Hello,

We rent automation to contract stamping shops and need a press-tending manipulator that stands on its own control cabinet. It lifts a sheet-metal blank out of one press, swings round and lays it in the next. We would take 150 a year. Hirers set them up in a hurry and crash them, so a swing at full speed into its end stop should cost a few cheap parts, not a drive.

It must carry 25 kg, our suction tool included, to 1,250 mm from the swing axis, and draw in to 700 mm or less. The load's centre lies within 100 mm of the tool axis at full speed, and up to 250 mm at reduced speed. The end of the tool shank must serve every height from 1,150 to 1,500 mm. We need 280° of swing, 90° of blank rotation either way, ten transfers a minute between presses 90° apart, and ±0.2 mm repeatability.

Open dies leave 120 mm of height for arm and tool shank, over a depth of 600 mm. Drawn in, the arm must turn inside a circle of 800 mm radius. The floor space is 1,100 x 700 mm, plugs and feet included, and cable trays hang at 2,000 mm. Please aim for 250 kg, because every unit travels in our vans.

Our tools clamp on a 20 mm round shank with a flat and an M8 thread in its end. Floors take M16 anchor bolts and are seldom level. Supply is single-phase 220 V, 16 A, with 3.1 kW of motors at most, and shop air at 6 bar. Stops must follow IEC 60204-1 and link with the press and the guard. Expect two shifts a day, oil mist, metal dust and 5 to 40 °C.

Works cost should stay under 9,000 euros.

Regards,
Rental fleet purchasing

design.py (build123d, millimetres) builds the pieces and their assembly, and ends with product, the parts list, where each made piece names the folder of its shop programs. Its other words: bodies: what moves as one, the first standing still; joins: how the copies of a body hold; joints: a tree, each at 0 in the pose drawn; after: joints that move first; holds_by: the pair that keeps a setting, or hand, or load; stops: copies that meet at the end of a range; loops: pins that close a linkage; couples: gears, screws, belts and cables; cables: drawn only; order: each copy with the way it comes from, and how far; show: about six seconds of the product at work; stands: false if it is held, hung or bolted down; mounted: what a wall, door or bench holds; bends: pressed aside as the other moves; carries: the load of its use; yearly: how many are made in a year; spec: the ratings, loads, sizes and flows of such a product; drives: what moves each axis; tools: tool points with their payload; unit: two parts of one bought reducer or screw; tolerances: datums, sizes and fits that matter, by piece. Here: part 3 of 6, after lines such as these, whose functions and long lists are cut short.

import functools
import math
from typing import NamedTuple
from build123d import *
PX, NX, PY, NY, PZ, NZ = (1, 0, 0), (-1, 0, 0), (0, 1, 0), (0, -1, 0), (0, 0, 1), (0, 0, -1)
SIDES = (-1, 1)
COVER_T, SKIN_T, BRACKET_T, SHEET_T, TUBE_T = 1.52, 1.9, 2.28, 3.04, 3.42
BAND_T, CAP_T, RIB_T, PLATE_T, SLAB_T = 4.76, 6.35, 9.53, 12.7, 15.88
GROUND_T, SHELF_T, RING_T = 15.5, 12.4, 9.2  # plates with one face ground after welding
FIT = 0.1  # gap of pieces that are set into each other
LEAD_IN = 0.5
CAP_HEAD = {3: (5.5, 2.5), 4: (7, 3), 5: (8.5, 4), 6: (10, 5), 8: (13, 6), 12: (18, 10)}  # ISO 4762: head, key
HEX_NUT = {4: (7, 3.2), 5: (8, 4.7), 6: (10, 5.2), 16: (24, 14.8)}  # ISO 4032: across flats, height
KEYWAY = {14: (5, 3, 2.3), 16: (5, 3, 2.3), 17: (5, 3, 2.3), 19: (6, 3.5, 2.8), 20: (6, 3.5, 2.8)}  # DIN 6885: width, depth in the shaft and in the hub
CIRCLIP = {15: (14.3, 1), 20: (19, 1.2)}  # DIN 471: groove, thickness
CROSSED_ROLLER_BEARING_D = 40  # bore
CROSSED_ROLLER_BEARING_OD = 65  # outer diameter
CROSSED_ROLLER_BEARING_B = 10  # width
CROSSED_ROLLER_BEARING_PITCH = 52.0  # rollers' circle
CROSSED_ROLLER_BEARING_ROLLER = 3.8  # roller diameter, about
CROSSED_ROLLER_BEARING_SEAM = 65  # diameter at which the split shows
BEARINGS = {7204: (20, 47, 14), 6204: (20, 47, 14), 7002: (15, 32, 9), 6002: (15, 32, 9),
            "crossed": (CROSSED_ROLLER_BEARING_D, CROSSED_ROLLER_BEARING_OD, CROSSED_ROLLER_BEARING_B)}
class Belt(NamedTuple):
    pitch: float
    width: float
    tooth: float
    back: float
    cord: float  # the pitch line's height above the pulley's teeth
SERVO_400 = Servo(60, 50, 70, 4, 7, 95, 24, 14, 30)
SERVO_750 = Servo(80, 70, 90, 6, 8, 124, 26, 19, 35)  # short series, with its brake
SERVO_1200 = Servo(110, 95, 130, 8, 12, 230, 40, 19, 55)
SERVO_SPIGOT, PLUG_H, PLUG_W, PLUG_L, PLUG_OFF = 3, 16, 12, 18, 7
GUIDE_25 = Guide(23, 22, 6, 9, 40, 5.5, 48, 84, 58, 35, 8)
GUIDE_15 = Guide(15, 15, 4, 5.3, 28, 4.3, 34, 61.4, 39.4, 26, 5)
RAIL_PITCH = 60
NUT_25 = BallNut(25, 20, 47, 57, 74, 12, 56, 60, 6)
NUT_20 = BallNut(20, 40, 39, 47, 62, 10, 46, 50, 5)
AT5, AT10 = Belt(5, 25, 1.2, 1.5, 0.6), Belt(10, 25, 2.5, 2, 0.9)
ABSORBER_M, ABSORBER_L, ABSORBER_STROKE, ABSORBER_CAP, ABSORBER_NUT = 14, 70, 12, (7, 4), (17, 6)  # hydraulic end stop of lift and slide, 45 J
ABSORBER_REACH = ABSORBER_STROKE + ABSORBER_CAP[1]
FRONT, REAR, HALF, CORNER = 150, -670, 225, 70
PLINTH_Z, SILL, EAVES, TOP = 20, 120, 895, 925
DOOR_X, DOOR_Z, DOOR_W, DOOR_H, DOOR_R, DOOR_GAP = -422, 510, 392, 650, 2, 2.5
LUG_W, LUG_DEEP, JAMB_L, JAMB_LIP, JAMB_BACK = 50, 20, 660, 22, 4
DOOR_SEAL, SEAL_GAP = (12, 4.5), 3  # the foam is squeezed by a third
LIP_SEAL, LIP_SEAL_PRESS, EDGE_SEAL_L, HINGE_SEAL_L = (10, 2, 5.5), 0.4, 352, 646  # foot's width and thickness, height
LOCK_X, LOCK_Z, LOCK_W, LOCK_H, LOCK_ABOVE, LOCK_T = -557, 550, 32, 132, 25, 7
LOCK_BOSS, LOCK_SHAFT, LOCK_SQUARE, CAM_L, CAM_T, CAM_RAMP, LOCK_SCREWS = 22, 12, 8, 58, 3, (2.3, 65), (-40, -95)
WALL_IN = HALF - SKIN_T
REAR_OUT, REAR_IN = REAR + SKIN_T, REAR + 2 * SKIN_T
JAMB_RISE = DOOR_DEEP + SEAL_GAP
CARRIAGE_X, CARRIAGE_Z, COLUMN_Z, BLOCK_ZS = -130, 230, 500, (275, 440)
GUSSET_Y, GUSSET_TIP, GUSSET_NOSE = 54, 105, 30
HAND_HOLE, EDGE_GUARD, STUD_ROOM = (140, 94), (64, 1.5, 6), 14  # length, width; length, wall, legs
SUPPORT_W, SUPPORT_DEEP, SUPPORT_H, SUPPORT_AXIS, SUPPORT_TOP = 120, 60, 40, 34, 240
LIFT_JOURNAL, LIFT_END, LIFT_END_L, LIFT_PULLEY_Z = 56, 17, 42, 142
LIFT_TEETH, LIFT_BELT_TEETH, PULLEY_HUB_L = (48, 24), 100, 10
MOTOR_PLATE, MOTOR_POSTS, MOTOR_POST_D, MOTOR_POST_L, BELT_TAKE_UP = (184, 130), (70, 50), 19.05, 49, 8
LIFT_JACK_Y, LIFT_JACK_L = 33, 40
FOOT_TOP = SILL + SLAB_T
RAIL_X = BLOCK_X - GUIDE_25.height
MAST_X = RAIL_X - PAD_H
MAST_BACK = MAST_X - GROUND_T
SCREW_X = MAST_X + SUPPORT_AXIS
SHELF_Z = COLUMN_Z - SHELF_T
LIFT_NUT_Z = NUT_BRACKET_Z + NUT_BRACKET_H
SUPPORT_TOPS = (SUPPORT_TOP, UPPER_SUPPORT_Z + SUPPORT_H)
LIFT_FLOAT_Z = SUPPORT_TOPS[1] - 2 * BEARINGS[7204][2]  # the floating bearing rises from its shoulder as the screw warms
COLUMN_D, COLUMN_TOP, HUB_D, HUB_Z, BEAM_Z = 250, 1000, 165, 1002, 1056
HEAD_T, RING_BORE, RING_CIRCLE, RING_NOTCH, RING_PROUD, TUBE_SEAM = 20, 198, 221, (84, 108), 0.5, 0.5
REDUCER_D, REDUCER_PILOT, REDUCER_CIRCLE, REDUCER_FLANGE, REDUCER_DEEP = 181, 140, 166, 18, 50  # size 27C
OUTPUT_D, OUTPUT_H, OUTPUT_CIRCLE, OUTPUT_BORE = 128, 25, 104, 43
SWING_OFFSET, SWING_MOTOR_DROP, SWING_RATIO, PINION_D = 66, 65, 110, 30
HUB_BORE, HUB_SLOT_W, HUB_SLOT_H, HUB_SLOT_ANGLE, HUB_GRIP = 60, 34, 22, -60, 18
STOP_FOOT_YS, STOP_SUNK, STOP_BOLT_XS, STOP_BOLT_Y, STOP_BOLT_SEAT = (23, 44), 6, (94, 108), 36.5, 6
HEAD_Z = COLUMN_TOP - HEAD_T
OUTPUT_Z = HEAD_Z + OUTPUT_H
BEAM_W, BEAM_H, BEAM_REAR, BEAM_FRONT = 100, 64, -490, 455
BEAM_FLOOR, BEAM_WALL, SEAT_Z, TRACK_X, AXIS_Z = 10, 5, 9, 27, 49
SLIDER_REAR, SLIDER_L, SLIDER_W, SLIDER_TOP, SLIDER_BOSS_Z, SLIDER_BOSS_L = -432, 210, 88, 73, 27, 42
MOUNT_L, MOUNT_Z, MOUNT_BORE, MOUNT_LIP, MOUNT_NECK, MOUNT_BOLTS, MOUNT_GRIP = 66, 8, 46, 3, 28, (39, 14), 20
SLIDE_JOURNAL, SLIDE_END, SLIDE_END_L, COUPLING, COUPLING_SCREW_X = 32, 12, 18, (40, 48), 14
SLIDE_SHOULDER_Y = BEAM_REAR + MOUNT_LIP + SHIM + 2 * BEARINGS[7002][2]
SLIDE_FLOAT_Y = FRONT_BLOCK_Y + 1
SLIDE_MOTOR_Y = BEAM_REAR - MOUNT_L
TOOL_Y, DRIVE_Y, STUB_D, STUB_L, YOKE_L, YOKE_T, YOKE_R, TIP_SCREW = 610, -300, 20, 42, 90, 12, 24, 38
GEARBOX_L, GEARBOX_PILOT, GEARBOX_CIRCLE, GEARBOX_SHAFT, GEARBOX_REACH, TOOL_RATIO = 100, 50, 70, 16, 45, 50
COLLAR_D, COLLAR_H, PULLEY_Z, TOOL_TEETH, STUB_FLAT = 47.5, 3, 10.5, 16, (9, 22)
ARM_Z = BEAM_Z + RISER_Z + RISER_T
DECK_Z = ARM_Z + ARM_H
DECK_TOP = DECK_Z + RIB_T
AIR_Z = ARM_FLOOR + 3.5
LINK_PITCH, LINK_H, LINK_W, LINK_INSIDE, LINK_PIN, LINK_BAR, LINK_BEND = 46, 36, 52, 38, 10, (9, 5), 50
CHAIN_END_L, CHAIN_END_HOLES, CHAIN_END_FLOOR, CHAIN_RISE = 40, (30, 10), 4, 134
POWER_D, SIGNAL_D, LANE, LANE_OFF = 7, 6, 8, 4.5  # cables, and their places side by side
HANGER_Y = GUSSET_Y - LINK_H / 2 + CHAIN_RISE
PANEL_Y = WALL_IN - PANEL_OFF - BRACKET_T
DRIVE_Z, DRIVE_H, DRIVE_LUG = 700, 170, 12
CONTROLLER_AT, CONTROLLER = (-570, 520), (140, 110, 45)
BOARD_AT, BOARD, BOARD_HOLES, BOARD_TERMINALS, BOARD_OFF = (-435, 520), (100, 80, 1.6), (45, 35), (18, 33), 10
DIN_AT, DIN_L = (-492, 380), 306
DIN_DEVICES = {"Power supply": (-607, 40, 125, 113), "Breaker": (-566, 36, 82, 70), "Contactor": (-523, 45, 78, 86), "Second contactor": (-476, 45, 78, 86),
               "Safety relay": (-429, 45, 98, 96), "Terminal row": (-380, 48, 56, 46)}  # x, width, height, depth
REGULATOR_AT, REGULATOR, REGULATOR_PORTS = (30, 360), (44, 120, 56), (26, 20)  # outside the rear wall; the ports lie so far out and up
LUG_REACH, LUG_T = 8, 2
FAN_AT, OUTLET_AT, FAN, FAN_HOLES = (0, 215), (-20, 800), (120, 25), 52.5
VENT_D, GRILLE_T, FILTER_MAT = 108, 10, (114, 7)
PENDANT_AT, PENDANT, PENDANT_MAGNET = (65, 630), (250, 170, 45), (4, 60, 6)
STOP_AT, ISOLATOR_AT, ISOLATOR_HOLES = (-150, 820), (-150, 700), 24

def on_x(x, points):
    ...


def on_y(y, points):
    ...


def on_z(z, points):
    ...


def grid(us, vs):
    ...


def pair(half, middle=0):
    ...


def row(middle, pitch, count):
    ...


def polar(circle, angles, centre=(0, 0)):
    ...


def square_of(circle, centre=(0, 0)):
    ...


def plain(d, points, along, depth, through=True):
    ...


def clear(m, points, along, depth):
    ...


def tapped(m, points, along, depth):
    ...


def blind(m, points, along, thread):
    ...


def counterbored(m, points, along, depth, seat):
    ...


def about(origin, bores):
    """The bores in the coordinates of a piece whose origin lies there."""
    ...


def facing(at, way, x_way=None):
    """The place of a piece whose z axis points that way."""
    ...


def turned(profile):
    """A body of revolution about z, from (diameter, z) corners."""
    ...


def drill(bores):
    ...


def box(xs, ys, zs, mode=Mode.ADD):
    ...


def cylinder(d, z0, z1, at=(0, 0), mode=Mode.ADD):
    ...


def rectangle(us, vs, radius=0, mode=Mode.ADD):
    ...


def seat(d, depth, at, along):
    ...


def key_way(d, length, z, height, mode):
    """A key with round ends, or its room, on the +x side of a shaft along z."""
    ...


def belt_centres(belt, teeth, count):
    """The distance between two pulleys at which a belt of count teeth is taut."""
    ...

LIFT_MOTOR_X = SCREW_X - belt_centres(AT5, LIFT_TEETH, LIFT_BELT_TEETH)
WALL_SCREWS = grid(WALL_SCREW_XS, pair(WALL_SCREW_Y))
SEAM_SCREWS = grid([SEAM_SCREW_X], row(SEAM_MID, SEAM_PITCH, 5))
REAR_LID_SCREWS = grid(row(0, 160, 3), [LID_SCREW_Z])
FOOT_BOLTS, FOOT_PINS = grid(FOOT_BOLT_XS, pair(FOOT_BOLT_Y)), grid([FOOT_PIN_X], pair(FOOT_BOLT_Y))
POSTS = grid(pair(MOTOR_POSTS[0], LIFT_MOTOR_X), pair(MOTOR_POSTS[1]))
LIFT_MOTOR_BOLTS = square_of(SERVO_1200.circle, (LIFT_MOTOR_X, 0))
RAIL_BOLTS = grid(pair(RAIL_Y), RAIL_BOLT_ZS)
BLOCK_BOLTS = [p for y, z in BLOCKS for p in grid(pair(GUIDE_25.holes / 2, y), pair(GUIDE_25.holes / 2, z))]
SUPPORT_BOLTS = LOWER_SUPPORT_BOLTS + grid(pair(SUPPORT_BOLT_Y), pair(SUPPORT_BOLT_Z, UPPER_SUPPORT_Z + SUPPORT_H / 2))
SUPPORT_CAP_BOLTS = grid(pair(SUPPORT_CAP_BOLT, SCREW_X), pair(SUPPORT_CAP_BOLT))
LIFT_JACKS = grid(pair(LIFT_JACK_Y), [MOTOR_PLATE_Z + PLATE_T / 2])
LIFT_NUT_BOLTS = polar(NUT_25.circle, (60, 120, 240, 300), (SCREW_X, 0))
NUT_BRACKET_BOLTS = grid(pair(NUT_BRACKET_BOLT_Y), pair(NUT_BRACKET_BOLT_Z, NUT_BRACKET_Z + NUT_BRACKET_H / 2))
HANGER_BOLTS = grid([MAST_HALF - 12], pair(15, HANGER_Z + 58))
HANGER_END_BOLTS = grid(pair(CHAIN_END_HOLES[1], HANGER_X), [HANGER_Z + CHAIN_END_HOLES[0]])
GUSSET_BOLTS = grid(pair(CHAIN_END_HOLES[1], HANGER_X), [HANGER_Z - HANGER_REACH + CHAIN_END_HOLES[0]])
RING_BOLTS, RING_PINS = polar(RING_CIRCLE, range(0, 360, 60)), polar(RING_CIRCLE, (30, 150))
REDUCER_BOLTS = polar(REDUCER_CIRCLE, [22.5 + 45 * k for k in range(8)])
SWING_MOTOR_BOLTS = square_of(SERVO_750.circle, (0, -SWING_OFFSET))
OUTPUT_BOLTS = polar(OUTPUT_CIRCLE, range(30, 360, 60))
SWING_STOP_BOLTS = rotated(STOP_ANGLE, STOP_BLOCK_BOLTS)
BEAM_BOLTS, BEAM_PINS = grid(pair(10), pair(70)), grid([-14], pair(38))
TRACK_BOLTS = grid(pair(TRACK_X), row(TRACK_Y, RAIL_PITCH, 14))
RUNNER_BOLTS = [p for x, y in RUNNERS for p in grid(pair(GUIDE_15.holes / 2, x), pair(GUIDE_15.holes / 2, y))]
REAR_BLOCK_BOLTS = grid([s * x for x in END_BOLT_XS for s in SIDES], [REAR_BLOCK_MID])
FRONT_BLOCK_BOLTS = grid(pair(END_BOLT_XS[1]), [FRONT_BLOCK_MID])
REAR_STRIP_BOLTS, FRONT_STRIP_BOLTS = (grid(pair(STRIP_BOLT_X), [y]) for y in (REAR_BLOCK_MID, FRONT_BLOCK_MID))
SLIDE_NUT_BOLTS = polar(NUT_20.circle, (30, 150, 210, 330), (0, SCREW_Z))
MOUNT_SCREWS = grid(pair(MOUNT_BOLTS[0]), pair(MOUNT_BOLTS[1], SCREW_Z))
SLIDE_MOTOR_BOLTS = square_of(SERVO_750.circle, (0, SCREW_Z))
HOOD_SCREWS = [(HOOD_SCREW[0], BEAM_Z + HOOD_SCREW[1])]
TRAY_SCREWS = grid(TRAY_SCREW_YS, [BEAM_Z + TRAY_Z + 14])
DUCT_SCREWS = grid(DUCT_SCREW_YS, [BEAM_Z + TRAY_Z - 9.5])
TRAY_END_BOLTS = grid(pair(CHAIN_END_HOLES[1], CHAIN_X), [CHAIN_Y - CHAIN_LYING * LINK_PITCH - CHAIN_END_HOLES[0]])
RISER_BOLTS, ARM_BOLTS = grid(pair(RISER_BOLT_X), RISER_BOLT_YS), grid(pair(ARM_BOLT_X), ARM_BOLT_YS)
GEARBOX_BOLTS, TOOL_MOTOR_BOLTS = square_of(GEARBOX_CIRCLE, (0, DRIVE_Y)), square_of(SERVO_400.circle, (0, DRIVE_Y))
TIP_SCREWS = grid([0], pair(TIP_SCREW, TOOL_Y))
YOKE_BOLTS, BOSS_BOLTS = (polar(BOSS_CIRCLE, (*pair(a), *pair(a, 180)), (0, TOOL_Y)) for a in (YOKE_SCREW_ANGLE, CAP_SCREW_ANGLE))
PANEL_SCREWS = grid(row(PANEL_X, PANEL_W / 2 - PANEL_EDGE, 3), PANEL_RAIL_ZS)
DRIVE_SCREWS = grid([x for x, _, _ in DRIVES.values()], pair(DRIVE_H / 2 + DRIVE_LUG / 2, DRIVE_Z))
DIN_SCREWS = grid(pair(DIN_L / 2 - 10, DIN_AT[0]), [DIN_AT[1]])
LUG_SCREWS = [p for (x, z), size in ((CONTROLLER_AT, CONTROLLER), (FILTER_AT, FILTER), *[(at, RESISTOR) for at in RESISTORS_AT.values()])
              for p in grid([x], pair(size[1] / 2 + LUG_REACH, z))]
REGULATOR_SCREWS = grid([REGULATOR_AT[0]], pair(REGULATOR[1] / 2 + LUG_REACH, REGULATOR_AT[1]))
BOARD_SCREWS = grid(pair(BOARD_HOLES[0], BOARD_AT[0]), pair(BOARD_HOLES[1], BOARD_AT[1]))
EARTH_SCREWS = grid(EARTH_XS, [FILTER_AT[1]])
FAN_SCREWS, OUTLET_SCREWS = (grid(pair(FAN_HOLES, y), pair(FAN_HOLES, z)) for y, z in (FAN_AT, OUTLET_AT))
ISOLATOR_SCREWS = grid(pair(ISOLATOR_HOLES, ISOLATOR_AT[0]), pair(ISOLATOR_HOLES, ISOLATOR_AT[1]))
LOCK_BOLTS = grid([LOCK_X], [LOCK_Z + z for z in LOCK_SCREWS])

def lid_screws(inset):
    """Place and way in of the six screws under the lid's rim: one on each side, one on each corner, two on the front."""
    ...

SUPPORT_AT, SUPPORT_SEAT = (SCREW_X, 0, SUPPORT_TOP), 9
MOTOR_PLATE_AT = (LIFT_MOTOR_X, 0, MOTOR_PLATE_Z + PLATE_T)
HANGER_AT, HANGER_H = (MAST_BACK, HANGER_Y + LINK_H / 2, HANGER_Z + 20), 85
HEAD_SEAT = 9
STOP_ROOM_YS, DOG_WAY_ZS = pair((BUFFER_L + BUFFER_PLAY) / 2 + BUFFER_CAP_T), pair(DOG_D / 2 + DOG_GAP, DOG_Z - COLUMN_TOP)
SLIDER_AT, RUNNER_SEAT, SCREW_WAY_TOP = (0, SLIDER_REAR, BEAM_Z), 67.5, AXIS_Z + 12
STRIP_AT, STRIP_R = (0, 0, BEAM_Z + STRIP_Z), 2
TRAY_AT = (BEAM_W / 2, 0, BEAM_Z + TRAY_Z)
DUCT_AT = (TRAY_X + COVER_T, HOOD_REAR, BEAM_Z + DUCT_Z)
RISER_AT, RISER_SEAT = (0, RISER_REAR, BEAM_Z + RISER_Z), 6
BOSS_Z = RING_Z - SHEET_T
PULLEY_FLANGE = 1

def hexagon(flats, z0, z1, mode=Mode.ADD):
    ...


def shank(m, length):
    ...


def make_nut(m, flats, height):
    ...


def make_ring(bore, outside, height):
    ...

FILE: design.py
def make_stop_nut():
    """ISO 10511 M4, with its nylon ring."""
    with BuildPart() as nut:
        add(make_nut(4, *HEX_NUT[4]))
        add(turned([(4, HEX_NUT[4][1]), (6.6, HEX_NUT[4][1]), (5.6, 5), (4, 5)]))
    return nut.part


WELD_STUD = (5, 12, 6.5, 0.8)  # ISO 13918 PT: thread, length, flange and its height


def make_weld_stud():
    m, length, foot, height = WELD_STUD
    return turned([(0, 0), (foot, 0), (foot, height), (m, height), (m, length - 0.1 * m), (0.8 * m, length), (0, length)])


EARTH_LUG, EARTH_BARREL, LOCK_WASHER = (5.3, 8.5, 1.7), (4.8, 3.1, 8.75, 15.75), (5.1, 9.2, 1.2)  # hole, palm, thickness; tube, bore, from, to; DIN 127


def make_earth_lug():
    (hole, palm, t), (tube, bore, start, end) = EARTH_LUG, EARTH_BARREL
    with BuildPart() as lug:
        with BuildSketch():
            Circle(palm / 2)
            rectangle((0, start + 1), pair(tube / 2))
            Circle(hole / 2, mode=Mode.SUBTRACT)
        extrude(amount=t)
        with Locations(facing((start, 0, tube / 2 + FIT), PX)):
            add(make_ring(bore, tube, end - start))
    return lug.part


def make_key(d, length):
    with BuildPart() as key:
        key_way(d, length, 0, KEYWAY[d][0], Mode.ADD)
    return key.part


def make_circlip(d):
    groove, t = CIRCLIP[d]
    with BuildPart() as clip:
        with BuildSketch():
            with Locations((-0.4, 0)):
                Circle(groove / 2 + 2)
            with Locations(*polar(groove + 3.6, pair(14))):
                Circle(2)
                Circle(0.85, mode=Mode.SUBTRACT)
            Circle(groove / 2, mode=Mode.SUBTRACT)
            rectangle((0, d), pair(0.5), mode=Mode.SUBTRACT)
        extrude(amount=t)
    return clip.part


def race(number):
    bore, outside, _ = BEARINGS[number]
    return bore + 0.32 * (outside - bore)


def make_inner_ring(number):
    bore, _, width = BEARINGS[number]
    return make_ring(bore, race(number), width)


def make_outer_ring(number):
    _, outside, width = BEARINGS[number]
    inside = race(number) + 0.6
    return turned([(inside, 0), (outside - 0.6, 0), (outside, 0.3), (outside, width - 0.3), (outside - 0.6, width), (inside, width)])


def make_crossed_roller_bearing_outer_ring():
    p, h, c = CROSSED_ROLLER_BEARING_PITCH / 2, CROSSED_ROLLER_BEARING_ROLLER * 0.707, CROSSED_ROLLER_BEARING_B / 2
    with BuildPart() as ring:
        with BuildSketch(Plane.XZ):
            with BuildLine():  # the V is the rollers' track
                Polyline((p + 0.25, 0), (CROSSED_ROLLER_BEARING_OD / 2, 0), (CROSSED_ROLLER_BEARING_OD / 2, CROSSED_ROLLER_BEARING_B), (p + 0.25, CROSSED_ROLLER_BEARING_B), (p + 0.25, c + h), (p + 0.25 + h, c), (p + 0.25, c - h), close=True)
            make_face()
        revolve(axis=Axis.Z)
        chamfer(ring.edges().filter_by(GeomType.CIRCLE).group_by(SortBy.RADIUS)[-1], CROSSED_ROLLER_BEARING_B * 0.05)
        with BuildSketch(Plane.XZ):
            with Locations((CROSSED_ROLLER_BEARING_SEAM / 2, c)):
                Rectangle(0.8, CROSSED_ROLLER_BEARING_B * 0.04)
        revolve(axis=Axis.Z, mode=Mode.SUBTRACT)
    return ring.part


def make_crossed_roller_bearing_inner_ring():
    p, h, c = CROSSED_ROLLER_BEARING_PITCH / 2, CROSSED_ROLLER_BEARING_ROLLER * 0.707, CROSSED_ROLLER_BEARING_B / 2
    with BuildPart() as ring:
        with BuildSketch(Plane.XZ):
            with BuildLine():
                Polyline((CROSSED_ROLLER_BEARING_D / 2, 0), (p - 0.25, 0), (p - 0.25, c - h), (p, c - h), (p + h, c), (p, c + h), (p - 0.25, c + h), (p - 0.25, CROSSED_ROLLER_BEARING_B), (CROSSED_ROLLER_BEARING_D / 2, CROSSED_ROLLER_BEARING_B), close=True)
            make_face()
        revolve(axis=Axis.Z)
        chamfer(ring.edges().filter_by(GeomType.CIRCLE).group_by(SortBy.RADIUS)[0], CROSSED_ROLLER_BEARING_B * 0.05)
        with BuildSketch(Plane.XZ):
            with Locations((CROSSED_ROLLER_BEARING_SEAM / 2, c)):
                Rectangle(0.8, CROSSED_ROLLER_BEARING_B * 0.04)
        revolve(axis=Axis.Z, mode=Mode.SUBTRACT)
    return ring.part


LIFT_LOCK_NUT, SLIDE_LOCK_NUT = (20, 27, 13, 30, 24), (15, 20, 4, 22, 13)  # thread, nose and its length, across flats, height


def make_lock_nut(m, nose, nose_l, flats, height):
    with BuildPart() as nut:
        add(make_ring(m, nose, nose_l))
        with Locations((0, 0, nose_l)):
            add(make_nut(m, flats, height - nose_l))
    return nut.part


def make_absorber():
    """The origin is the middle of the striking cap's face, which looks toward +z."""
    (cap_d, cap_h), nose = ABSORBER_CAP, -ABSORBER_REACH
    return turned([*shank(ABSORBER_M, ABSORBER_REACH + ABSORBER_L), (ABSORBER_M, nose), (4, nose), (4, -cap_h), (cap_d, -cap_h), (cap_d, 0), (0, 0)])


def make_edge_guard():
    """A U section along x on the edge of the shelf's hand hole; the origin lies on that edge, under the shelf."""
    length, wall, legs = EDGE_GUARD
    with BuildPart() as guard:
        with BuildSketch(Plane.YZ):
            rectangle((-wall, legs), (-wall, SHELF_T + wall), 1)
            rectangle((0, legs), (0, SHELF_T), mode=Mode.SUBTRACT)
        extrude(amount=length / 2, both=True)
    return guard.part


PIVOT_SCREW, PIVOT_WASHER = (6, 5, 5, 6), (6.2, 12, DOOR_GAP - FIT)  # shoulder and its length, thread and its length


def make_pivot_screw():
    d, length, m, thread = PIVOT_SCREW
    with BuildPart() as screw:
        add(turned([*shank(m, thread), (m, 0), (d, 0), (d, length), (10, length), (10, length + 4.5), (0, length + 4.5)]))
        hexagon(3, length + 2, length + 4.5, Mode.SUBTRACT)
    return screw.part


def make_standoff():
    with BuildPart() as standoff:
        hexagon(5.5, 0, BOARD_OFF)
        add(turned([*shank(3, 6), (3, 0), (0, 0)]))
        drill(STANDOFF_HOLES)
    return standoff.part


STANDOFF_HOLES = blind(3, [(0, 0, BOARD_OFF)], NZ, 6)


# ================================================================ bought: guides and ball screws
def rail_section(guide, play=0):
    w, h, waist = guide.rail_w / 2 + play, guide.rail_h, 0.1 * guide.rail_w
    half = [(w, 0), (w, 0.35 * h), (w - waist, 0.45 * h), (w - waist, 0.6 * h), (w, 0.7 * h), (w, h - 1), (w - 1, h + play)]
    with BuildSketch(Plane.YZ) as section:
        Polygon(*half, *[(-y, z) for y, z in reversed(half)], align=None)
    return section.sketch


def make_rail(guide, length):
    """Along x; the origin is the middle of the underside."""
    with BuildPart() as rail:
        extrude(rail_section(guide), amount=length / 2, both=True)
        drill(counterbored(guide.bolt, on_z(guide.rail_h, grid(row(0, RAIL_PITCH, math.ceil(length / RAIL_PITCH)), [0])), NZ, guide.rail_h, guide.sink))
    return rail.part


def block_holes(guide):
    return blind(guide.bolt, on_z(guide.height, grid(pair(guide.holes / 2), pair(guide.holes / 2))), NZ, guide.thread)


def make_block(guide):
    with BuildPart() as block:
        box(pair(guide.steel_l / 2), pair(guide.block_w / 2), (guide.gap, guide.height))
        box(pair(guide.block_l / 2), pair(guide.block_w / 2 - 0.5), (guide.gap, guide.height - 1))  # end caps with wipers
        extrude(rail_section(guide, 0.05), amount=guide.block_l, both=True, mode=Mode.SUBTRACT)
        drill(block_holes(guide))
    return block.part


def make_ball_nut(nut):
    """The origin is the middle of the flange's seat; the body points to -z."""
    with BuildPart() as body:
        with BuildSketch():
            Circle(nut.flange / 2)
            Rectangle(nut.flats, nut.flange, mode=Mode.INTERSECT)
        extrude(amount=nut.flange_t)
        cylinder(nut.body - 0.04, nut.flange_t - nut.length, 0)
        cylinder(nut.screw + FIT, -nut.length, nut.length, mode=Mode.SUBTRACT)
        drill(clear(nut.bolt, on_z(0, polar(nut.circle, (60, 120, 240, 300))), PZ, nut.flange_t))
    return body.part


def ball_screw(nut, length, bearing, journal, end, end_l):
    """The origin is the shoulder of the fixed bearings; the thread points to +z and ends in the floating journal."""
    d, _, width = BEARINGS[bearing]
    groove, t = CIRCLIP[d]
    clip, tip, tail = length + width, length + width + 4, -journal - end_l
    return turned([(0, tail), (end - 1, tail), (end, tail + 0.5), (end, -journal), (d, -journal), (d, 0), (nut.screw, 0), (nut.screw, length), (d, length),
                   (d, clip), (groove, clip), (groove, clip + t + FIT), (d, clip + t + FIT), (d, tip - 0.5), (d - 1, tip), (0, tip)])


LIFT_KEY_L, LIFT_KEY_Z = 25, LIFT_PULLEY_Z + 18


def make_lift_screw():
    with BuildPart() as screw:
        add(ball_screw(NUT_25, LIFT_FLOAT_Z - SUPPORT_TOP, 7204, LIFT_JOURNAL, LIFT_END, LIFT_END_L))
        key_way(LIFT_END, LIFT_KEY_L, LIFT_KEY_Z - SUPPORT_TOP, LIFT_END, Mode.SUBTRACT)
    return screw.part


def make_slide_screw():
    return ball_screw(NUT_20, SLIDE_FLOAT_Y - SLIDE_SHOULDER_Y, 7002, SLIDE_JOURNAL, SLIDE_END, SLIDE_END_L)


def make_coupling():
    """A clamping hub at each end of a steel bellows; the screw's end goes in at z = 0."""
    d, length = COUPLING
    folds = [(d - 2 - 4 * (k % 2), 17 + 2 * k) for k in range(8)]
    return turned([(SLIDE_END, 0), (d, 0), (d, 16), *folds, (d, length - 16), (d, length), (SERVO_750.shaft, length), (SERVO_750.shaft, SLIDE_END_L), (SLIDE_END, SLIDE_END_L)])


# ================================================================ bought: motors and reducers
def servo_section(servo):
    """A square with its corners cut back, so that a key reaches the flange's screws."""
    with BuildSketch() as section:
        Rectangle(servo.frame, servo.frame)
        Rectangle(*2 * [servo.circle - CAP_HEAD[servo.bolt][0] - 1], rotation=45, mode=Mode.INTERSECT)
        fillet(section.vertices(), servo.frame / 8)
    return section.sketch


def plug_zs(servo):
    return servo.cap - servo.length, servo.cap - servo.length + PLUG_L


def make_servo_case(servo):
    """The origin is the middle of the flange's face; the shaft points to +z and the plugs to +x."""
    with BuildPart() as case:
        extrude(servo_section(servo), amount=servo.cap - servo.length)
        with BuildSketch():
            RectangleRounded(servo.frame, servo.frame, 4)
        extrude(amount=-servo.flange)
        cylinder(servo.pilot - 0.04, 0, SERVO_SPIGOT)
        cylinder(servo.shaft + FIT, -servo.frame / 2, SERVO_SPIGOT, mode=Mode.SUBTRACT)
        drill(clear(servo.bolt, on_z(0, square_of(servo.circle)), NZ, servo.flange))
    return case.part


def make_servo_cap(servo):
    """The encoder's cap, with the power plug and the encoder plug."""
    low, high = plug_zs(servo)
    with BuildPart() as cap:
        extrude(Pos(0, 0, low) * servo_section(servo), amount=-servo.cap)
        fillet(cap.edges().group_by(Axis.Z)[0], 3)
        for y in pair(PLUG_OFF):
            box((servo.frame / 2, servo.frame / 2 + PLUG_H), pair(PLUG_W / 2, y), (low, high))
            box((0, servo.frame / 2 + 3), pair(PLUG_W / 2, y), (low - 4, low))
    return cap.part


def keyed_shaft(d, z0, reach, key_l):
    with BuildPart() as shaft:
        add(turned([(0, z0), (d, z0), (d, reach - LEAD_IN), (d - 2 * LEAD_IN, reach), (0, reach)]))
        if key_l:
            key_way(d, key_l, reach - 3 - key_l / 2, KEYWAY[d][0], Mode.ADD)
    return shaft.part


def make_servo_shaft(servo, key_l=0):
    return keyed_shaft(servo.shaft, FIT - servo.frame / 2, servo.reach, key_l)


def keyed_bore(d, z0, z1):
    width, _, depth = KEYWAY[d]
    cylinder(d, z0, z1, mode=Mode.SUBTRACT)
    box((0, d / 2 + depth), pair(width / 2), (z0, z1), Mode.SUBTRACT)


SWING_AT, CENTRE_GEAR, CENTRE_TUBE = (0, 0, HEAD_Z), (100, -45, -26), OUTPUT_BORE + 4  # diameter, underside, top
SWING_MOTOR_AT = (0, -SWING_OFFSET, HEAD_Z - SWING_MOTOR_DROP)
REDUCER_HOLES = about(SWING_AT, tapped(8, on_z(HEAD_Z, REDUCER_BOLTS), NZ, REDUCER_FLANGE) + blind(6, on_z(SWING_MOTOR_AT[2], SWING_MOTOR_BOLTS), PZ, 14))
OUTPUT_HOLES = about(SWING_AT, blind(8, on_z(OUTPUT_Z, OUTPUT_BOLTS), NZ, 14))


def output_profile(play):
    gear, under, top = CENTRE_GEAR
    return [(CENTRE_TUBE + play, -REDUCER_DEEP), (CENTRE_TUBE + play, under - play / 2), (gear + play, under - play / 2), (gear + play, top - play / 2),
            (OUTPUT_D - 0.04 + play, top - play / 2), (OUTPUT_D - 0.04 + play, OUTPUT_H)]


def make_reducer_case():
    with BuildPart() as case:
        add(turned([(0, -REDUCER_DEEP), (REDUCER_PILOT, -REDUCER_DEEP), (REDUCER_PILOT, -REDUCER_FLANGE), (REDUCER_D, -REDUCER_FLANGE), (REDUCER_D, 0),
                    (REDUCER_PILOT - 0.04, 0), (REDUCER_PILOT - 0.04, HEAD_T - 1), (REDUCER_PILOT - 2, HEAD_T), (0, HEAD_T)]))
        with BuildSketch(Plane.XY.offset(-SWING_MOTOR_DROP)):  # motor flange
            rectangle(pair(SERVO_750.frame / 2), pair(SERVO_750.frame / 2, -SWING_OFFSET), 4)
        extrude(amount=SWING_MOTOR_DROP + CENTRE_GEAR[2] + 3)
        add(turned([(0, -REDUCER_DEEP), *output_profile(2 * FIT), (0, OUTPUT_H)]), mode=Mode.SUBTRACT)
        cylinder(PINION_D + 4, -SWING_MOTOR_DROP, CENTRE_GEAR[2], (0, -SWING_OFFSET), Mode.SUBTRACT)
        seat(SERVO_750.pilot, SERVO_SPIGOT + 1, (0, -SWING_OFFSET, -SWING_MOTOR_DROP), PZ)
        drill(REDUCER_HOLES)
    return case.part


def make_reducer_output():
    with BuildPart() as output:
        add(turned([(OUTPUT_BORE, -REDUCER_DEEP), *output_profile(0), (OUTPUT_BORE, OUTPUT_H)]))
        drill(OUTPUT_HOLES)
    return output.part


def make_reducer_input():
    with BuildPart() as pinion:
        cylinder(PINION_D, SERVO_SPIGOT + 2, SWING_MOTOR_DROP + CENTRE_GEAR[2] - FIT)
        keyed_bore(SERVO_750.shaft, 0, SERVO_750.reach)
    return pinion.part


GEARBOX_AT, TOOL_MOTOR_AT = (0, DRIVE_Y, DECK_TOP), (0, DRIVE_Y, DECK_TOP + GEARBOX_L)
GEARBOX_HOLES = about(GEARBOX_AT, blind(5, on_z(DECK_TOP, GEARBOX_BOLTS), PZ, 12) + blind(4, on_z(TOOL_MOTOR_AT[2], TOOL_MOTOR_BOLTS), NZ, 10))
GEARBOX_INPUT, CARRIER_L = (24, SERVO_400.reach + 10), 16  # diameter, depth


def make_gearbox_case():
    """The origin is the middle of the output face; the motor stands on top."""
    with BuildPart() as case:
        cylinder(SERVO_400.frame, 0, GEARBOX_L)
        with BuildSketch(Plane.XY.offset(GEARBOX_L)):
            RectangleRounded(SERVO_400.frame, SERVO_400.frame, 4)
        extrude(amount=-20)
        with BuildSketch():
            RectangleRounded(SERVO_400.frame, SERVO_400.frame, 4)
        extrude(amount=20)
        cylinder(GEARBOX_PILOT - 0.04, -3, 0)
        cylinder(GEARBOX_SHAFT + FIT, -3, GEARBOX_L, mode=Mode.SUBTRACT)
        cylinder(GEARBOX_INPUT[0] + FIT, GEARBOX_L - GEARBOX_INPUT[1] - CARRIER_L - 2 * FIT, GEARBOX_L, mode=Mode.SUBTRACT)
        seat(SERVO_400.pilot, SERVO_SPIGOT + 1, (0, 0, GEARBOX_L), NZ)
        drill(GEARBOX_HOLES)
    return case.part


def make_gearbox_output():
    top = GEARBOX_INPUT[1] + FIT - GEARBOX_L
    with BuildPart() as output:
        add(keyed_shaft(GEARBOX_SHAFT, top, GEARBOX_REACH, 32))
        cylinder(GEARBOX_INPUT[0], top, top + CARRIER_L)
    return output.part


def make_gearbox_input():
    """In the motor's coordinates."""
    with BuildPart() as sleeve:
        cylinder(GEARBOX_INPUT[0], SERVO_SPIGOT + 2, GEARBOX_INPUT[1])
        keyed_bore(SERVO_400.shaft, 0, SERVO_400.reach + 1)
    return sleeve.part


# ================================================================ bought: toothed belts
class Loop(NamedTuple):
    """A belt round two pulleys; the second lies toward heading."""

    belt: Belt
    teeth: tuple
    count: int
    heading: float

    def sizes(self):
        """The pitch radii, the centre distance and the lean of the straight runs."""
        r1, r2 = (n * self.belt.pitch / math.tau for n in self.teeth)
        centres = belt_centres(self.belt, self.teeth, self.count)
        return r1, r2, centres, math.asin((r1 - r2) / centres)

    def point(self, s, out):
        """The point that lies s along the pitch line, clockwise from the first pulley, and out from it."""
        r1, r2, centres, lean = self.sizes()
        straight, wrap_2 = centres * math.cos(lean), r2 * (math.pi - 2 * lean)
        if s < straight:
            centre, r, angle, along = 0, r1, math.pi / 2 - lean, s
        elif s < straight + wrap_2:
            centre, r, angle, along = centres, r2, math.pi / 2 - lean - (s - straight) / r2, 0
        elif s < 2 * straight + wrap_2:
            centre, r, angle, along = centres, r2, lean - math.pi / 2, s - straight - wrap_2
        else:
            centre, r, angle, along = 0, r1, lean - math.pi / 2 - (s - 2 * straight - wrap_2) / r1, 0
        return centre + (r + out) * math.cos(angle) + along * math.sin(angle), (r + out) * math.sin(angle) - along * math.cos(angle)

    def groove_angle(self, which):
        """Where one tooth of the belt lies on that pulley, in degrees."""
        r1, r2, centres, lean = self.sizes()
        past = (self.belt.pitch / 2 - which * centres * math.cos(lean)) / (r1, r2)[which]
        return self.heading + math.degrees(math.pi / 2 - lean - past)


TOOL_BELT_TEETH = round(2 * (TOOL_Y - DRIVE_Y) / AT10.pitch) + TOOL_TEETH
LIFT_LOOP, TOOL_LOOP = Loop(AT5, LIFT_TEETH, LIFT_BELT_TEETH, 180), Loop(AT10, (TOOL_TEETH, TOOL_TEETH), TOOL_BELT_TEETH, 90)
PULLEY_HUB_D, SET_SCREW_L = 32, 6


def make_belt(loop):
    """The first pulley's axis is z, the second lies toward +x; the lower edge is at z = 0."""
    belt = loop.belt
    r1, r2, centres, lean = loop.sizes()
    land, tip, back = 0.02 - belt.cord, -belt.cord - belt.tooth, belt.back - belt.cord
    tooth = [(-0.33, land), (-0.22, tip), (0.22, tip), (0.33, land)]
    (x1, y1), (x2, y2) = loop.point(0, back), loop.point(centres * math.cos(lean), back)
    with BuildPart() as band:
        with BuildSketch():
            with BuildLine():
                Line((x1, y1), (x2, y2))
                ThreePointArc((x2, y2), (centres + r2 + back, 0), (x2, -y2))
                Line((x2, -y2), (x1, -y1))
                ThreePointArc((x1, -y1), (-r1 - back, 0), (x1, y1))
            make_face()
            Polygon(*[loop.point((k + 0.5 + u) * belt.pitch, out) for k in range(loop.count) for u, out in tooth][::-1], align=None, mode=Mode.SUBTRACT)
        extrude(amount=belt.width)
    return band.part


def set_screw_z(belt):
    return belt.width + 1 + PULLEY_FLANGE + PULLEY_HUB_L / 2


def pulley_holes(belt, bore):
    return tapped(5, [(0, PULLEY_HUB_D / 2, set_screw_z(belt))], NY, (PULLEY_HUB_D - bore) / 2 + 1)


def make_pulley(loop, which, bore, hub=True):
    """The teeth begin at z = 0, between two flanges; the hub has a set screw."""
    belt, teeth = loop.belt, loop.teeth[which]
    r, width = loop.sizes()[which] - belt.cord, belt.width + 1
    groove = [(r + 0.5, 0.4), (r - belt.tooth - 0.2, 0.24)]
    with BuildPart() as pulley:
        with BuildSketch():
            Circle(r - 0.05)
            with PolarLocations(0, teeth, loop.groove_angle(which)):
                Polygon(*[(x, -w * belt.pitch) for x, w in groove[::-1]], *[(x, w * belt.pitch) for x, w in groove], align=None, mode=Mode.SUBTRACT)
        extrude(amount=width)
        cylinder(round(2 * r) + 6, -PULLEY_FLANGE, 0)
        cylinder(round(2 * r) + 6, width, width + PULLEY_FLANGE)
        if hub:
            cylinder(PULLEY_HUB_D, width, width + PULLEY_FLANGE + PULLEY_HUB_L)
            drill(pulley_holes(belt, bore))
        keyed_bore(bore, -PULLEY_FLANGE, 2 * width)
    return pulley.part


# ================================================================ bought: drag chain; a link runs along x and bends toward +y
CHEEK = (LINK_W - LINK_INSIDE) / 4
CHEEK_L = (LINK_PITCH + LINK_BAR[0]) / 2


def cheeks(x, way, outer, length):
    """Both side plates round the pivot at x: the outer ones have the eyes, the inner ones the pins."""
    z0, z1 = (LINK_W / 2 - CHEEK, LINK_W / 2) if outer else (LINK_INSIDE / 2, LINK_W / 2 - CHEEK - FIT)
    for s in SIDES:
        cylinder(LINK_H, s * z0, s * z1, (x, 0))
        box((x, x + way * length), pair(LINK_H / 2), (s * z0, s * z1))
        box((x + way * (CHEEK_L - LINK_BAR[0]), x + way * length), pair(LINK_H / 2), (s * LINK_INSIDE / 2, s * LINK_W / 2))
        cylinder(LINK_PIN + 2 * FIT * outer, s * z0, s * (LINK_W / 2 - 0.5 * (not outer)), (x, 0), Mode.SUBTRACT if outer else Mode.ADD)


def make_chain_link():
    with BuildPart() as link:
        cheeks(0, 1, True, CHEEK_L)
        cheeks(LINK_PITCH, -1, False, CHEEK_L)
        for s in SIDES:
            box(pair(LINK_BAR[0] / 2, LINK_PITCH / 2), (s * LINK_H / 2, s * (LINK_H / 2 - LINK_BAR[1])), pair(LINK_INSIDE / 2))
    return link.part


def chain_end_holes(way):
    return clear(4, on_y(way * LINK_H / 2, grid([way * CHAIN_END_HOLES[0]], pair(CHAIN_END_HOLES[1]))), (0, -way, 0), CHAIN_END_FLOOR)


def make_chain_end(way):
    """The fixed end (-1) has pins and its floor outside the bend; the moving end (1) has eyes and its floor inside."""
    with BuildPart() as end:
        cheeks(0, way, way > 0, CHAIN_END_L)
        box((way * CHAIN_END_L / 2, way * CHAIN_END_L), (way * LINK_H / 2, way * (LINK_H / 2 - CHAIN_END_FLOOR)), pair(LINK_INSIDE / 2))
        drill(chain_end_holes(way))
    return end.part


CLAMP_XS, CLAMP_H = (19, 26), 22


def make_cable_clamp(cables):
    """Snaps between an end bracket's cheeks; cables: across, up and diameter of each."""
    with BuildPart() as clamp:
        with BuildSketch(Plane.YZ):
            Rectangle(CLAMP_H, LINK_INSIDE)
            for across, up, d in cables:
                with Locations((up, across)):
                    Circle(d / 2, mode=Mode.SUBTRACT)
        extrude(amount=(CLAMP_XS[1] - CLAMP_XS[0]) / 2, both=True)
    return clamp.part


# ================================================================ bought: door lock; z points out of the door, y up
LOCK_AT, LOCK_CAM_Z = (LOCK_X, -HALF, LOCK_Z), -JAMB_RISE - SKIN_T - FIT
LOCK_HOLES = blind(4, on_z(0, grid([0], LOCK_SCREWS)), PZ, 4.3)


def make_lock_housing():
    with BuildPart() as housing:
        with BuildSketch():
            rectangle(pair(LOCK_W / 2), (LOCK_ABOVE - LOCK_H, LOCK_ABOVE), 8)
        extrude(amount=LOCK_T + 1)
        chamfer(housing.edges().group_by(Axis.Z)[-1], 2)
        cylinder(LOCK_BOSS, LOCK_CAM_Z + FIT, 0)
        cylinder(LOCK_SHAFT + FIT, LOCK_CAM_Z, LOCK_H, mode=Mode.SUBTRACT)
        drill(LOCK_HOLES)
    return housing.part


CAM_HOLES = blind(5, [(0, 0, LOCK_CAM_Z - CAM_T + FIT)], PZ, 9)


def make_lock_handle():
    seat_z = LOCK_T + 1 + FIT
    with BuildPart() as handle:
        with BuildSketch(Plane.XY.offset(seat_z)):
            rectangle(pair(LOCK_BOSS / 2), (LOCK_ABOVE - LOCK_H + 12, LOCK_BOSS / 2), 9)
        extrude(amount=5)
        fillet(handle.edges().group_by(Axis.Z)[-1], 2)
        cylinder(LOCK_SHAFT, LOCK_CAM_Z, seat_z)
        box(pair(LOCK_SQUARE / 2), pair(LOCK_SQUARE / 2), (LOCK_CAM_Z - CAM_T + FIT, LOCK_CAM_Z))
        drill(CAM_HOLES)
    return handle.part


def make_door_seal():
    """On the jamb's lip, in the jamb's coordinates; it takes up the bends' tolerances and holds the cam tight."""
    width, t = DOOR_SEAL
    with BuildPart() as seal:
        box((SKIN_T, SKIN_T + width), (JAMB_RISE - SKIN_T - t, JAMB_RISE - SKIN_T), pair(JAMB_L / 2))
    return seal.part


def make_lip_seal(length):
    """Along z, inside the wall; the origin lies on the edge of the door's opening, and the lip leans toward +x against the door's flange."""
    (width, t, height), tip = LIP_SEAL, DOOR_GAP + LIP_SEAL_PRESS
    with BuildPart() as seal:
        with BuildSketch():
            Polygon((-width, 0), (0, 0), (tip, height - 0.5), (tip - 0.8, height), (-t / 2, t), (-width, t), align=None)
        extrude(amount=length / 2, both=True)
    return seal.part


def make_lock_cam():
    rise, lean = CAM_RAMP
    with BuildPart() as cam:
        with BuildSketch(Plane.XY.offset(LOCK_CAM_Z - rise)) as tongue:
            rectangle((-CAM_L, 10), pair(10), 6)
        extrude(amount=rise - CAM_T)
        extrude(tongue.sketch, amount=rise, taper=lean)  # this ramp draws the door onto its seal
        cylinder(LOCK_SHAFT + 4, LOCK_CAM_Z - rise, LOCK_CAM_Z)
        box(pair((LOCK_SQUARE + FIT) / 2), pair((LOCK_SQUARE + FIT) / 2), (LOCK_CAM_Z - CAM_T, LOCK_CAM_Z), Mode.SUBTRACT)
    return cam.part


# ================================================================ bought: electrics and air; z points out of the panel or wall, y up
DRIVE_PLUG, DRIVE_PLUG_X = 12, 12
DIN_W, DIN_H, DIN_BACK, DIN_SHOULDER = 35, 7.5, 3.5, 0.65
FITTING = (10, 20, 5, 4)  # body, length of the barrel, thread and its length


def lugged(size, m=4, reach=LUG_REACH):
    """A case with a screw lug above and below."""
    width, height, depth = size
    with BuildPart() as case:
        with BuildSketch():
            RectangleRounded(width, height, 3)
        extrude(amount=depth)
        box(pair(min(width / 2 - 3, 25)), pair(height / 2 + 2 * reach), (0, LUG_T))
        drill(clear(m, on_z(LUG_T, grid([0], pair(height / 2 + reach))), NZ, LUG_T))
    return case.part


def make_drive(width, depth):
    """Motor and encoder plugs stand on top, mains and bus plugs hang below."""
    out = PANEL_Y - HANGER_Y
    with BuildPart() as drive:
        add(lugged((width, DRIVE_H, depth), 5, DRIVE_LUG / 2))
        for z in row(depth / 2 - 15, 8, 9):  # cooling fins
            box((width / 2 - 10, width / 2), pair(DRIVE_H / 2 - DRIVE_LUG), pair(2, z), Mode.SUBTRACT)
        box(pair(width / 2 - 6), pair(8, DRIVE_H / 2 - 20), (depth - 1, depth), Mode.SUBTRACT)  # display
        for s in SIDES:
            box(pair(PLUG_W / 2, s * DRIVE_PLUG_X), (DRIVE_H / 2, DRIVE_H / 2 + DRIVE_PLUG), pair(PLUG_L / 2, out - s * LANE_OFF))
            box(pair(PLUG_W / 2, s * DRIVE_PLUG_X), (-DRIVE_H / 2, -DRIVE_H / 2 - DRIVE_PLUG), (56, 112))
    return drive.part


def make_controller():
    width, height, depth = CONTROLLER
    with BuildPart() as controller:
        add(lugged(CONTROLLER))
        for y in pair(height / 2 - 15):  # terminal rows
            box(pair(width / 2 - 8), pair(6, y), (depth, depth + 8))
    return controller.part


def make_din_rail():
    """A top-hat rail, EN 60715 TH 35."""
    with BuildPart() as rail:
        box(pair(DIN_L / 2), pair(DIN_W / 2), (DIN_H - 1, DIN_H))
        box(pair(DIN_L / 2), pair(13.5), (0, DIN_H))
        box(pair(DIN_L / 2), pair(12.5), (1, DIN_H), Mode.SUBTRACT)
        drill(clear(4, on_z(1, grid([x - DIN_AT[0] for x, _ in DIN_SCREWS], [0])), NZ, 1))
    return rail.part


def make_din_device(name):
    _, width, height, depth = DIN_DEVICES[name]
    with BuildPart() as device:
        box(pair(width / 2), pair(height / 2), (DIN_BACK, DIN_SHOULDER * depth))
        box(pair(width / 2), pair(height / 2 - 18), (DIN_H, depth))
        box(pair(width / 2), pair(DIN_W / 2 + FIT), (DIN_H - 1 - FIT, DIN_H), Mode.SUBTRACT)
        box(pair(width / 2), pair(DIN_W / 2 - 0.5), (0, DIN_H), Mode.SUBTRACT)  # these lips snap behind the rail
    return device.part


def make_regulator():
    width, height, depth = REGULATOR
    with BuildPart() as regulator:
        add(lugged((width, height, 4)))
        box(pair(width / 2), (0, 40), (4, depth - 8))
        for d, y0, y1 in ((width - 6, 0, -height / 2), (width - 14, 40, height / 2)):  # bowl and knob
            with Locations(facing((0, 0, REGULATOR_PORTS[0]), PY)):
                with Locations((0, 0, (y0 + y1) / 2)):
                    Cylinder(d / 2, abs(y1 - y0))
        cylinder(width - 10, depth - 8, depth, (0, REGULATOR_PORTS[1]))  # gauge
    return regulator.part


def make_fan():
    side, depth = FAN
    with BuildPart() as fan:
        with BuildSketch():
            RectangleRounded(side, side, 6)
            Circle(side / 2 - 2, mode=Mode.SUBTRACT)
            Circle(21)
        extrude(amount=depth)
        with PolarLocations(side / 4, 4, 45):  # struts
            Box(side / 2 - 2, 5, 3, align=(Align.CENTER, Align.CENTER, Align.MIN))
        with Locations((0, 0, depth / 2 + 2)), PolarLocations(37, 7):  # blades
            Box(38, 22, 1.5, rotation=(40, 0, 0))
        drill(clear(4, on_z(0, grid(pair(FAN_HOLES), pair(FAN_HOLES))), PZ, depth))
    return fan.part


def make_grille():
    """Holds a filter mat against the wall."""
    with BuildPart() as grille:
        with BuildSketch():
            RectangleRounded(FAN[0], FAN[0], 6)
        extrude(amount=GRILLE_T)
        with BuildSketch():
            with GridLocations(0, 9, 1, 12):
                Rectangle(VENT_D, 6)
            Circle(VENT_D / 2, mode=Mode.INTERSECT)
        extrude(amount=GRILLE_T, mode=Mode.SUBTRACT)
        cylinder(FILTER_MAT[0], 0, FILTER_MAT[1], mode=Mode.SUBTRACT)
        drill(clear(4, on_z(0, grid(pair(FAN_HOLES), pair(FAN_HOLES))), PZ, GRILLE_T))
    return grille.part


def make_filter_mat():
    with BuildPart() as mat:
        cylinder(FILTER_MAT[0], 0, FILTER_MAT[1])
    return mat.part


def make_pendant():
    """It hangs by the magnet on its back."""
    width, height, depth = PENDANT
    with BuildPart() as pendant:
        with BuildSketch():
            RectangleRounded(width, height, 20)
        extrude(amount=depth)
        fillet(pendant.edges().group_by(Axis.Z)[-1], 6)
        box(pair(81, -25), pair(61), (depth - 2, depth), Mode.SUBTRACT)  # touch screen
        for d, y, high in ((32, 50, 24), (22, 0, 14), (20, -45, 6)):  # stop button, mode key and reset button
            cylinder(d, depth, depth + high, (width / 2 - 35, y))
    return pendant.part


class Bulkhead(NamedTuple):
    """A unit that its nut clamps to the rear wall; outside: its profile in front of the wall."""

    thread: int
    pitch: float
    neck: float
    bore: float
    flats: float
    nut_h: float
    outside: tuple


STOP = Bulkhead(22, 1.5, 13, 0, 30, 45, ((29.5, 0), (29.5, 11), (22, 11), (22, 20), (40, 22), (40, 33), (32, 38), (16, 39)))
SOCKET = Bulkhead(20, 1, 16, 0, 24, 3, ((25, 0), (25, 2), (20, 2), (20, 10), (17, 10), (17, 1)))
GLAND = Bulkhead(25, 1.5, 10, 10, 32, 6, ((33, 0), (33, 5), (25, 5), (25, 9), (31, 9), (31, 22), (22, 28)))
AIR_INLET = Bulkhead(14, 1, 20, 5, 17, 4, ((18, 0), (18, 4), (14, 4), (14, 14)))


def make_bulkhead(unit):
    return turned([(unit.bore, -unit.neck), (unit.thread, -unit.neck), (unit.thread, 0), *unit.outside, (unit.bore, unit.outside[-1][1])])


SOCKET_PLUG = (26, 2.5, 10, 48)  # coupling nut's diameter, its bore from, to; length


def make_socket_plug():
    nut, start, end, length = SOCKET_PLUG
    return turned([(SOCKET.thread, start), (nut, start), (nut, end + 6), (20, end + 6), (20, length - 12), (12, length), (0, length), (0, end), (SOCKET.thread, end)])


def make_stop_contacts():
    with BuildPart() as contacts:
        cylinder(STOP.flats, 0, STOP.neck)
        box(pair(10), pair(19), (STOP.neck, STOP.nut_h))
        cylinder(STOP.thread, 0, STOP.neck - 1, mode=Mode.SUBTRACT)
    return contacts.part

ISOLATOR, ISOLATOR_PLATE = (60, 70), (64, 4)  # side, depth
ISOLATOR_THREADS = blind(4, on_z(0, grid(pair(ISOLATOR_HOLES), pair(ISOLATOR_HOLES))), PZ, 10)


def make_isolator():
    with BuildPart() as switch:
        with BuildSketch():
            RectangleRounded(ISOLATOR[0], ISOLATOR[0], 5)
        extrude(amount=ISOLATOR[1])
        cylinder(11, -SKIN_T, 0)
        drill(ISOLATOR_THREADS)
    return switch.part


def make_isolator_knob():
    side, t = ISOLATOR_PLATE
    with BuildPart() as knob:
        with BuildSketch():
            RectangleRounded(side, side, 5)
        extrude(amount=t)
        cylinder(44, t, t + 8)
        with BuildSketch(Plane.XY.offset(t)):
            SlotOverall(48, 11, rotation=90)
        extrude(amount=26)
        drill(clear(4, on_z(0, grid(pair(ISOLATOR_HOLES), pair(ISOLATOR_HOLES))), PZ, t))
    return knob.part


def make_grommet(hole, bore, outside, wall):
    """The origin is the middle of the wall's outer face."""
    return turned([(bore, 2), (outside, 2), (outside, 0), (hole, 0), (hole, -wall), (hole + 2, -wall), (hole, -wall - 2), (bore, -wall - 2)])


def make_fitting():
    """A swivel elbow; its barrel points to -y."""
    d, length, m, thread = FITTING
    with BuildPart() as fitting:
        add(turned([(0, -thread), (m, -thread), (m, 0), (d, 0), (d, AIR_Z + d / 2), (0, AIR_Z + d / 2)]))
        with Locations(facing((0, 0, AIR_Z), NY)):
            add(turned([(0, 0), (d - 1, 0), (d - 1, length - 3), (8, length - 3), (8, length - 1), (d - 1, length - 1), (d - 1, length), (0, length)]))
        drill(plain(SIGNAL_D, [(0, -length, AIR_Z)], PY, length - 7) + plain(2.5, [(0, -length, AIR_Z)], PY, length + 2) + plain(3, [(0, 0, -thread)], PZ, thread + AIR_Z + 2))
    return fitting.part


# ================================================================ screws: standard, body, and the seat and way in of each
def into(way, points):
    return [(point, way) for point in points]


def from_both_sides(axis, half, points):
    lay = (on_x, on_y)[axis]
    return [screw for s in SIDES for screw in into((-s * (axis == 0), -s * (axis == 1), 0), lay(s * half, points))]


WASHER = {4: (4.3, 9, 0.8), 8: (8.4, 16, 1.6)}  # ISO 7089
THIN_NUT = (5, 8, 2.5)  # ISO 4035
LIFT_MOTOR_AT = MOTOR_PLATE_AT
LIFT_TEETH_Z, TOOL_TEETH_Z = LIFT_PULLEY_Z + PULLEY_FLANGE, ARM_Z + PULLEY_Z
# Class 10.9. All but the earth screws and those in stop nuts are set with medium threadlocker.
SCREWS = {
    "Foot bolt": ("ISO4762 M12x30", "frame", into(NZ, on_z(FOOT_TOP, FOOT_BOLTS))),
    "Rail screw": ("ISO4762 M6x50", "frame", into(NX, on_x(RAIL_X + GUIDE_25.rail_h - GUIDE_25.sink, RAIL_BOLTS))),
    "Support bolt": ("ISO4762 M8x65", "frame", into(NX, on_x(MAST_X + SUPPORT_DEEP - SUPPORT_SEAT, SUPPORT_BOLTS))),
    "Support cap screw": ("ISO4762 M5x16", "frame", into(NZ, [at for z in SUPPORT_TOPS for at in on_z(z + CAP_T, SUPPORT_CAP_BOLTS)])),
    "Post bolt": ("ISO4762 M8x75", "frame", into(NZ, on_z(LIFT_MOTOR_AT[2] + WASHER[8][2], POSTS))),
    "Lift motor bolt": ("ISO4762 M8x25", "frame", into(NZ, on_z(LIFT_MOTOR_AT[2] + SERVO_1200.flange, LIFT_MOTOR_BOLTS))),
    "Lift jack screw": (f"ISO4026 M6x{LIFT_JACK_L}", "frame", into(NX, on_x(LIFT_MOTOR_X + MOTOR_PLATE[0] / 2 + LIFT_JACK_L, LIFT_JACKS))),
    "Hanger bolt": ("ISO4762 M6x16", "frame", into(PX, on_x(MAST_BACK - BAND_T, HANGER_BOLTS))),
    "Hanger end screw": ("ISO4762 M4x10", "frame", into(PY, on_y(HANGER_AT[1] - CHAIN_END_FLOOR, HANGER_END_BOLTS))),
    "Wall screw": ("ISO4762 M6x12", "frame", into(NZ, on_z(SILL + SKIN_T, WALL_SCREWS))),
    "Seam screw": ("ISO7380 M4x8", "frame", from_both_sides(1, HALF, SEAM_SCREWS)),
    "Lid screw": ("ISO7380 M4x8", "frame", lid_screws(0) + into(PX, on_x(REAR_OUT, REAR_LID_SCREWS))),
    "Panel screw": ("ISO4762 M5x8", "frame", into(PY, on_y(PANEL_Y, PANEL_SCREWS))),
    "Drive screw": ("ISO4762 M5x8", "frame", into(PY, on_y(PANEL_Y - LUG_T, DRIVE_SCREWS))),
    "Earth screw": ("ISO4762 M5x8", "frame", into(PY, on_y(PANEL_Y - EARTH_LUG[2] - LOCK_WASHER[2], EARTH_SCREWS))),
    "Lug screw": ("ISO4762 M4x8", "frame", into(PY, on_y(PANEL_Y - LUG_T, LUG_SCREWS) + on_y(PANEL_Y - 1, DIN_SCREWS))),
    "Regulator screw": ("ISO7380 M4x12", "frame", into(PX, on_x(REAR_OUT - LUG_T, REGULATOR_SCREWS))),
    "Board screw": ("ISO4762 M3x6", "frame", into(PY, on_y(PANEL_Y - BOARD_OFF - BOARD[2], BOARD_SCREWS))),
    "Fan screw": ("ISO4762 M4x45", "frame", into(PX, on_x(REAR_OUT - GRILLE_T, FAN_SCREWS))),
    "Outlet screw": ("ISO4762 M4x20", "frame", into(PX, on_x(REAR_OUT - GRILLE_T, OUTLET_SCREWS))),
    "Isolator screw": ("ISO7380 M4x14", "frame", into(PX, on_x(REAR_OUT - ISOLATOR_PLATE[1], ISOLATOR_SCREWS))),
    "Lock screw": ("ISO7380 M4x6", "door", into(NY, on_y(-WALL_IN, LOCK_BOLTS))),
    "Cam screw": ("ISO7380 M5x8", "latch", into(NY, [(LOCK_X, CAM_T - HALF - LOCK_CAM_Z, LOCK_Z)])),
    "Screw pulley set screw": ("ISO4026 M5x6", "lift screw", into(NY, [(SCREW_X, LIFT_END / 2 + SET_SCREW_L, LIFT_TEETH_Z + set_screw_z(AT5))])),
    "Motor pulley set screw": ("ISO4026 M5x6", "lift rotor", into(NY, [(LIFT_MOTOR_X, SERVO_1200.shaft / 2 + SET_SCREW_L, LIFT_TEETH_Z + set_screw_z(AT5))])),
    "Block screw": ("ISO4762 M6x22", "carriage", into(NX, on_x(CARRIAGE_X, BLOCK_BOLTS))),
    "Nut bracket bolt": ("ISO4762 M8x30", "carriage", into(NX, on_x(CARRIAGE_X, NUT_BRACKET_BOLTS))),
    "Lift nut screw": ("ISO4762 M6x25", "carriage", into(NZ, on_z(LIFT_NUT_Z + NUT_25.flange_t, LIFT_NUT_BOLTS))),
    "Gusset end screw": ("ISO4762 M4x14", "carriage", into(PY, on_y(GUSSET_Y - CHAIN_END_FLOOR, GUSSET_BOLTS))),
    "Column bolt": ("ISO4762 M8x25", "carriage", into(PZ, on_z(SHELF_Z, RING_BOLTS))),
    "Head bolt": ("ISO4762 M8x20", "carriage", into(NZ, on_z(COLUMN_TOP - HEAD_SEAT, RING_BOLTS))),
    "Reducer bolt": ("ISO4762 M8x25", "carriage", into(NZ, on_z(COLUMN_TOP - HEAD_SEAT, REDUCER_BOLTS))),
    "Swing motor screw": ("ISO4762 M6x20", "carriage", into(PZ, on_z(SWING_MOTOR_AT[2] - SERVO_750.flange, SWING_MOTOR_BOLTS))),
    "Swing stop bolt": ("ISO4762 M6x16", "carriage", into(NZ, on_z(COLUMN_TOP + DOG_WAY_ZS[0] - STOP_BOLT_SEAT, SWING_STOP_BOLTS))),
    "Hub bolt": ("ISO4762 M8x30", "beam", into(NZ, on_z(OUTPUT_Z + HUB_GRIP, OUTPUT_BOLTS))),
    "Beam bolt": ("ISO10642 M8x25", "beam", into(NZ, on_z(BEAM_Z + BEAM_FLOOR, BEAM_BOLTS))),
    "Track screw": ("ISO4762 M4x16", "beam", into(NZ, on_z(BEAM_Z + SEAT_Z + GUIDE_15.rail_h - GUIDE_15.sink, TRACK_BOLTS))),
    "End block screw": ("ISO10642 M6x20", "beam", into(PZ, on_z(BEAM_Z, REAR_BLOCK_BOLTS + FRONT_BLOCK_BOLTS))),
    "Mount screw": ("ISO4762 M5x30", "beam", into(PY, on_y(BEAM_REAR - MOUNT_GRIP, MOUNT_SCREWS))),
    "Slide motor screw": ("ISO4762 M6x20", "beam", into(PY, on_y(SLIDE_MOTOR_Y - SERVO_750.flange, SLIDE_MOTOR_BOLTS))),
    "Strip screw": ("ISO10642 M4x12", "beam", into(NZ, on_z(STRIP_AT[2] + BAND_T, REAR_STRIP_BOLTS + FRONT_STRIP_BOLTS))),
    "Hood screw": ("ISO7380 M4x8", "beam", from_both_sides(0, BEAM_W / 2, HOOD_SCREWS)),
    "Tray screw": ("ISO7380 M4x6", "beam", into(NX, on_x(BEAM_W / 2 + SKIN_T, TRAY_SCREWS))),
    "Duct screw": ("ISO7380 M4x6", "beam", into(NX, on_x(DUCT_AT[0], DUCT_SCREWS))),
    "Tray end screw": ("ISO4762 M4x8", "beam", into(NZ, on_z(TRAY_AT[2] + CHAIN_END_FLOOR, TRAY_END_BOLTS))),
    "Runner screw": ("ISO4762 M4x35", "arm", into(NZ, on_z(BEAM_Z + RUNNER_SEAT, RUNNER_BOLTS))),
    "Slide nut screw": ("ISO4762 M5x20", "arm", into(PY, on_y(SLIDER_REAR - NUT_20.flange_t, SLIDE_NUT_BOLTS))),
    "Riser bolt": ("ISO4762 M6x16", "arm", into(NZ, on_z(ARM_Z - RISER_SEAT, RISER_BOLTS))),
    "Arm screw": ("ISO10642 M5x20", "arm", into(PZ, on_z(RISER_AT[2], ARM_BOLTS))),
    "Yoke screw": ("ISO7380 M5x25", "arm", into(PZ, on_z(ARM_Z + BOSS_Z, YOKE_BOLTS))),
    "Wrist lid screw": ("ISO4762 M6x8", "arm", into(NZ, on_z(DECK_Z + COVER_T, TIP_SCREWS))),
    "Bearing cap screw": ("ISO7380 M4x12", "arm", into(PZ, on_z(ARM_Z + BOSS_Z, BOSS_BOLTS))),
